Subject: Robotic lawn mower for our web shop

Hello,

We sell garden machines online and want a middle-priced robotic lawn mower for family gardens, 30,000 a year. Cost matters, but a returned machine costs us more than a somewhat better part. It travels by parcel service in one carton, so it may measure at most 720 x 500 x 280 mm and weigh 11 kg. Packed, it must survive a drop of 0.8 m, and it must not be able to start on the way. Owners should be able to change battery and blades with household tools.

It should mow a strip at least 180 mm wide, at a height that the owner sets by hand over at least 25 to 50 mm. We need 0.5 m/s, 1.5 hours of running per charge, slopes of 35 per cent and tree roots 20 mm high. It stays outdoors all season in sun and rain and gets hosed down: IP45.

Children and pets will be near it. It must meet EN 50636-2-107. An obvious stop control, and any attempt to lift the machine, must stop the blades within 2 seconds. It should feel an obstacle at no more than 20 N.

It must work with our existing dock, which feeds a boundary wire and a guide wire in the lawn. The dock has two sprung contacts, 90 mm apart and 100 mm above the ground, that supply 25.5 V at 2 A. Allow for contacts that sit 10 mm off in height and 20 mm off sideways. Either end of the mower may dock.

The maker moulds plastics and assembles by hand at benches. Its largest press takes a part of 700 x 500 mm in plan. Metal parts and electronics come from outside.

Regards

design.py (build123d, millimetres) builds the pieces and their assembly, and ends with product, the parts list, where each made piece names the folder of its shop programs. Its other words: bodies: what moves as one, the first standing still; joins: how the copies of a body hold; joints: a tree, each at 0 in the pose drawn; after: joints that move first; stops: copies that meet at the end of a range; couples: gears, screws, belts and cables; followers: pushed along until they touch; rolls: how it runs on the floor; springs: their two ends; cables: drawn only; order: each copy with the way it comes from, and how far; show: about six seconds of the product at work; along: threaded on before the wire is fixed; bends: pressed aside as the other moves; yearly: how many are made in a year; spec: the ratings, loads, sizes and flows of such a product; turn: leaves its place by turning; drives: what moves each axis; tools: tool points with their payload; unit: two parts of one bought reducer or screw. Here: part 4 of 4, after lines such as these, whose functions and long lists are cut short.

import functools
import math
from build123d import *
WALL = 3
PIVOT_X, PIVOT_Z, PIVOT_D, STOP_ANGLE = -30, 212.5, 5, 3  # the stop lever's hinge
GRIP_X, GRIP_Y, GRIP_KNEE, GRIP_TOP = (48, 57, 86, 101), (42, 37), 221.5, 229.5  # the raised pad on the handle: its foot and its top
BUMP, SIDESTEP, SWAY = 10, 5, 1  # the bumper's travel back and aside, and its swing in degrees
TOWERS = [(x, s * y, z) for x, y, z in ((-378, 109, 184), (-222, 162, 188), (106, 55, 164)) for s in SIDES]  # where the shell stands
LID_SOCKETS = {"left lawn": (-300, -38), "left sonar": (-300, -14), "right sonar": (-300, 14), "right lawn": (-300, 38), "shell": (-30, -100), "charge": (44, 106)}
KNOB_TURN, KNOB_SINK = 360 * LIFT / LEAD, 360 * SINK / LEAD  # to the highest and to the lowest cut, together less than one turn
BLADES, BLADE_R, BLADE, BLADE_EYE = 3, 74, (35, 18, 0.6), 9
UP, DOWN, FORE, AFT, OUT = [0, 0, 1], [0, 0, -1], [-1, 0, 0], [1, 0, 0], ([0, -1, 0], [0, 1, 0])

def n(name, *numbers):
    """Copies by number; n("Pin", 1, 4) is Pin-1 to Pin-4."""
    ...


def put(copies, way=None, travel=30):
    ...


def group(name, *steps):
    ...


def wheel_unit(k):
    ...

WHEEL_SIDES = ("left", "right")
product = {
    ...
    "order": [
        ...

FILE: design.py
        group("shell", put(["Shell-1"]), put(["Knob O-ring-1"], UP), put(["@panel"], UP), put(n("Panel screw", 1, 2), UP),
              put(["Detent spring-1"], UP), put(["Detent ball-1"], UP), put(["Height knob-1"], UP), put(["Knob circlip-1"], DOWN),
              {"put": ["@lever"], "path": [[0, 0, -7], [-42, 0, 0], [0, 0, -100]]}, put(n("Stop washer", 1, 2), DOWN), put(n("Pivot screw", 1, 2), DOWN),
              put(n("Stop spring", 1, 2), UP), put(["Stop button-1"], UP, 40), put(n("Stop screw", 1, 2), DOWN),
              put(["Rain sensor-1"], UP), put(n("Electrode", 1, 2), UP), put(n("Electrode terminal", 1, 2), DOWN), put(n("Electrode nut", 1, 2), DOWN), put(["Handle-1"], UP), put(n("Handle screw", 1, 4), DOWN)),
        # The knob goes onto the lead screw with its index at the shortest tick and the cutter right down
        put(n("Lead plug", 1, len(LID_SOCKETS)), UP), put(["@shell"], UP, 120), put(n("Shell screw", 1, len(TOWERS)), DOWN, 60),
        *wheel_unit(1), *wheel_unit(2),
        put(["Disc hub-1"], DOWN), put(["Hub screw-1"], DOWN),
        group("disc", put(["Blade disc-1"]), put(n("Disc insert", 1, BLADES), DOWN), put(n("Blade", 1, BLADES), DOWN), put(n("Blade screw", 1, BLADES), DOWN)),
        put(["@disc"], DOWN), put(n("Disc screw", 1, BLADES), DOWN),
    ],
    "show": [
        {"move": {"height knob": KNOB_SINK}, "seconds": 1},
        {"move": {"roll": 500, "blade disc": -2880}, "seconds": 2, "steady": True},
        {"move": {"bumper.slide": BUMP, "roll": 510, "blade disc": -3240}, "seconds": 0.3, "steady": True},
        {"move": {"bumper.slide": 0, "roll": 380, "castor swivel": 180, "blade disc": -4320}, "seconds": 1, "steady": True},
        {"move": {"roll": 0, "blade disc": -5760, "height knob": -KNOB_TURN / 2}, "seconds": 1.5, "steady": True},
        {"move": {"stop button": STOP_ANGLE}, "seconds": 0.4},
    ],
    "spec": {
        "size": [644, 440, 244],
        "grams": 9500,
        "volts": 21.6, "watts": 60, "ip": 45, "run_hours": 1.5,
        "loads": [{"on": "Handle-1", "newtons": 95, "way": UP, "at": [84, 0, GRIP_TOP - WALL]}, {"joint": "height knob", "newton_metres": 3}, *({"joint": f"{side} wheel", "newton_metres": 6} for side in WHEEL_SIDES)],
    },
}
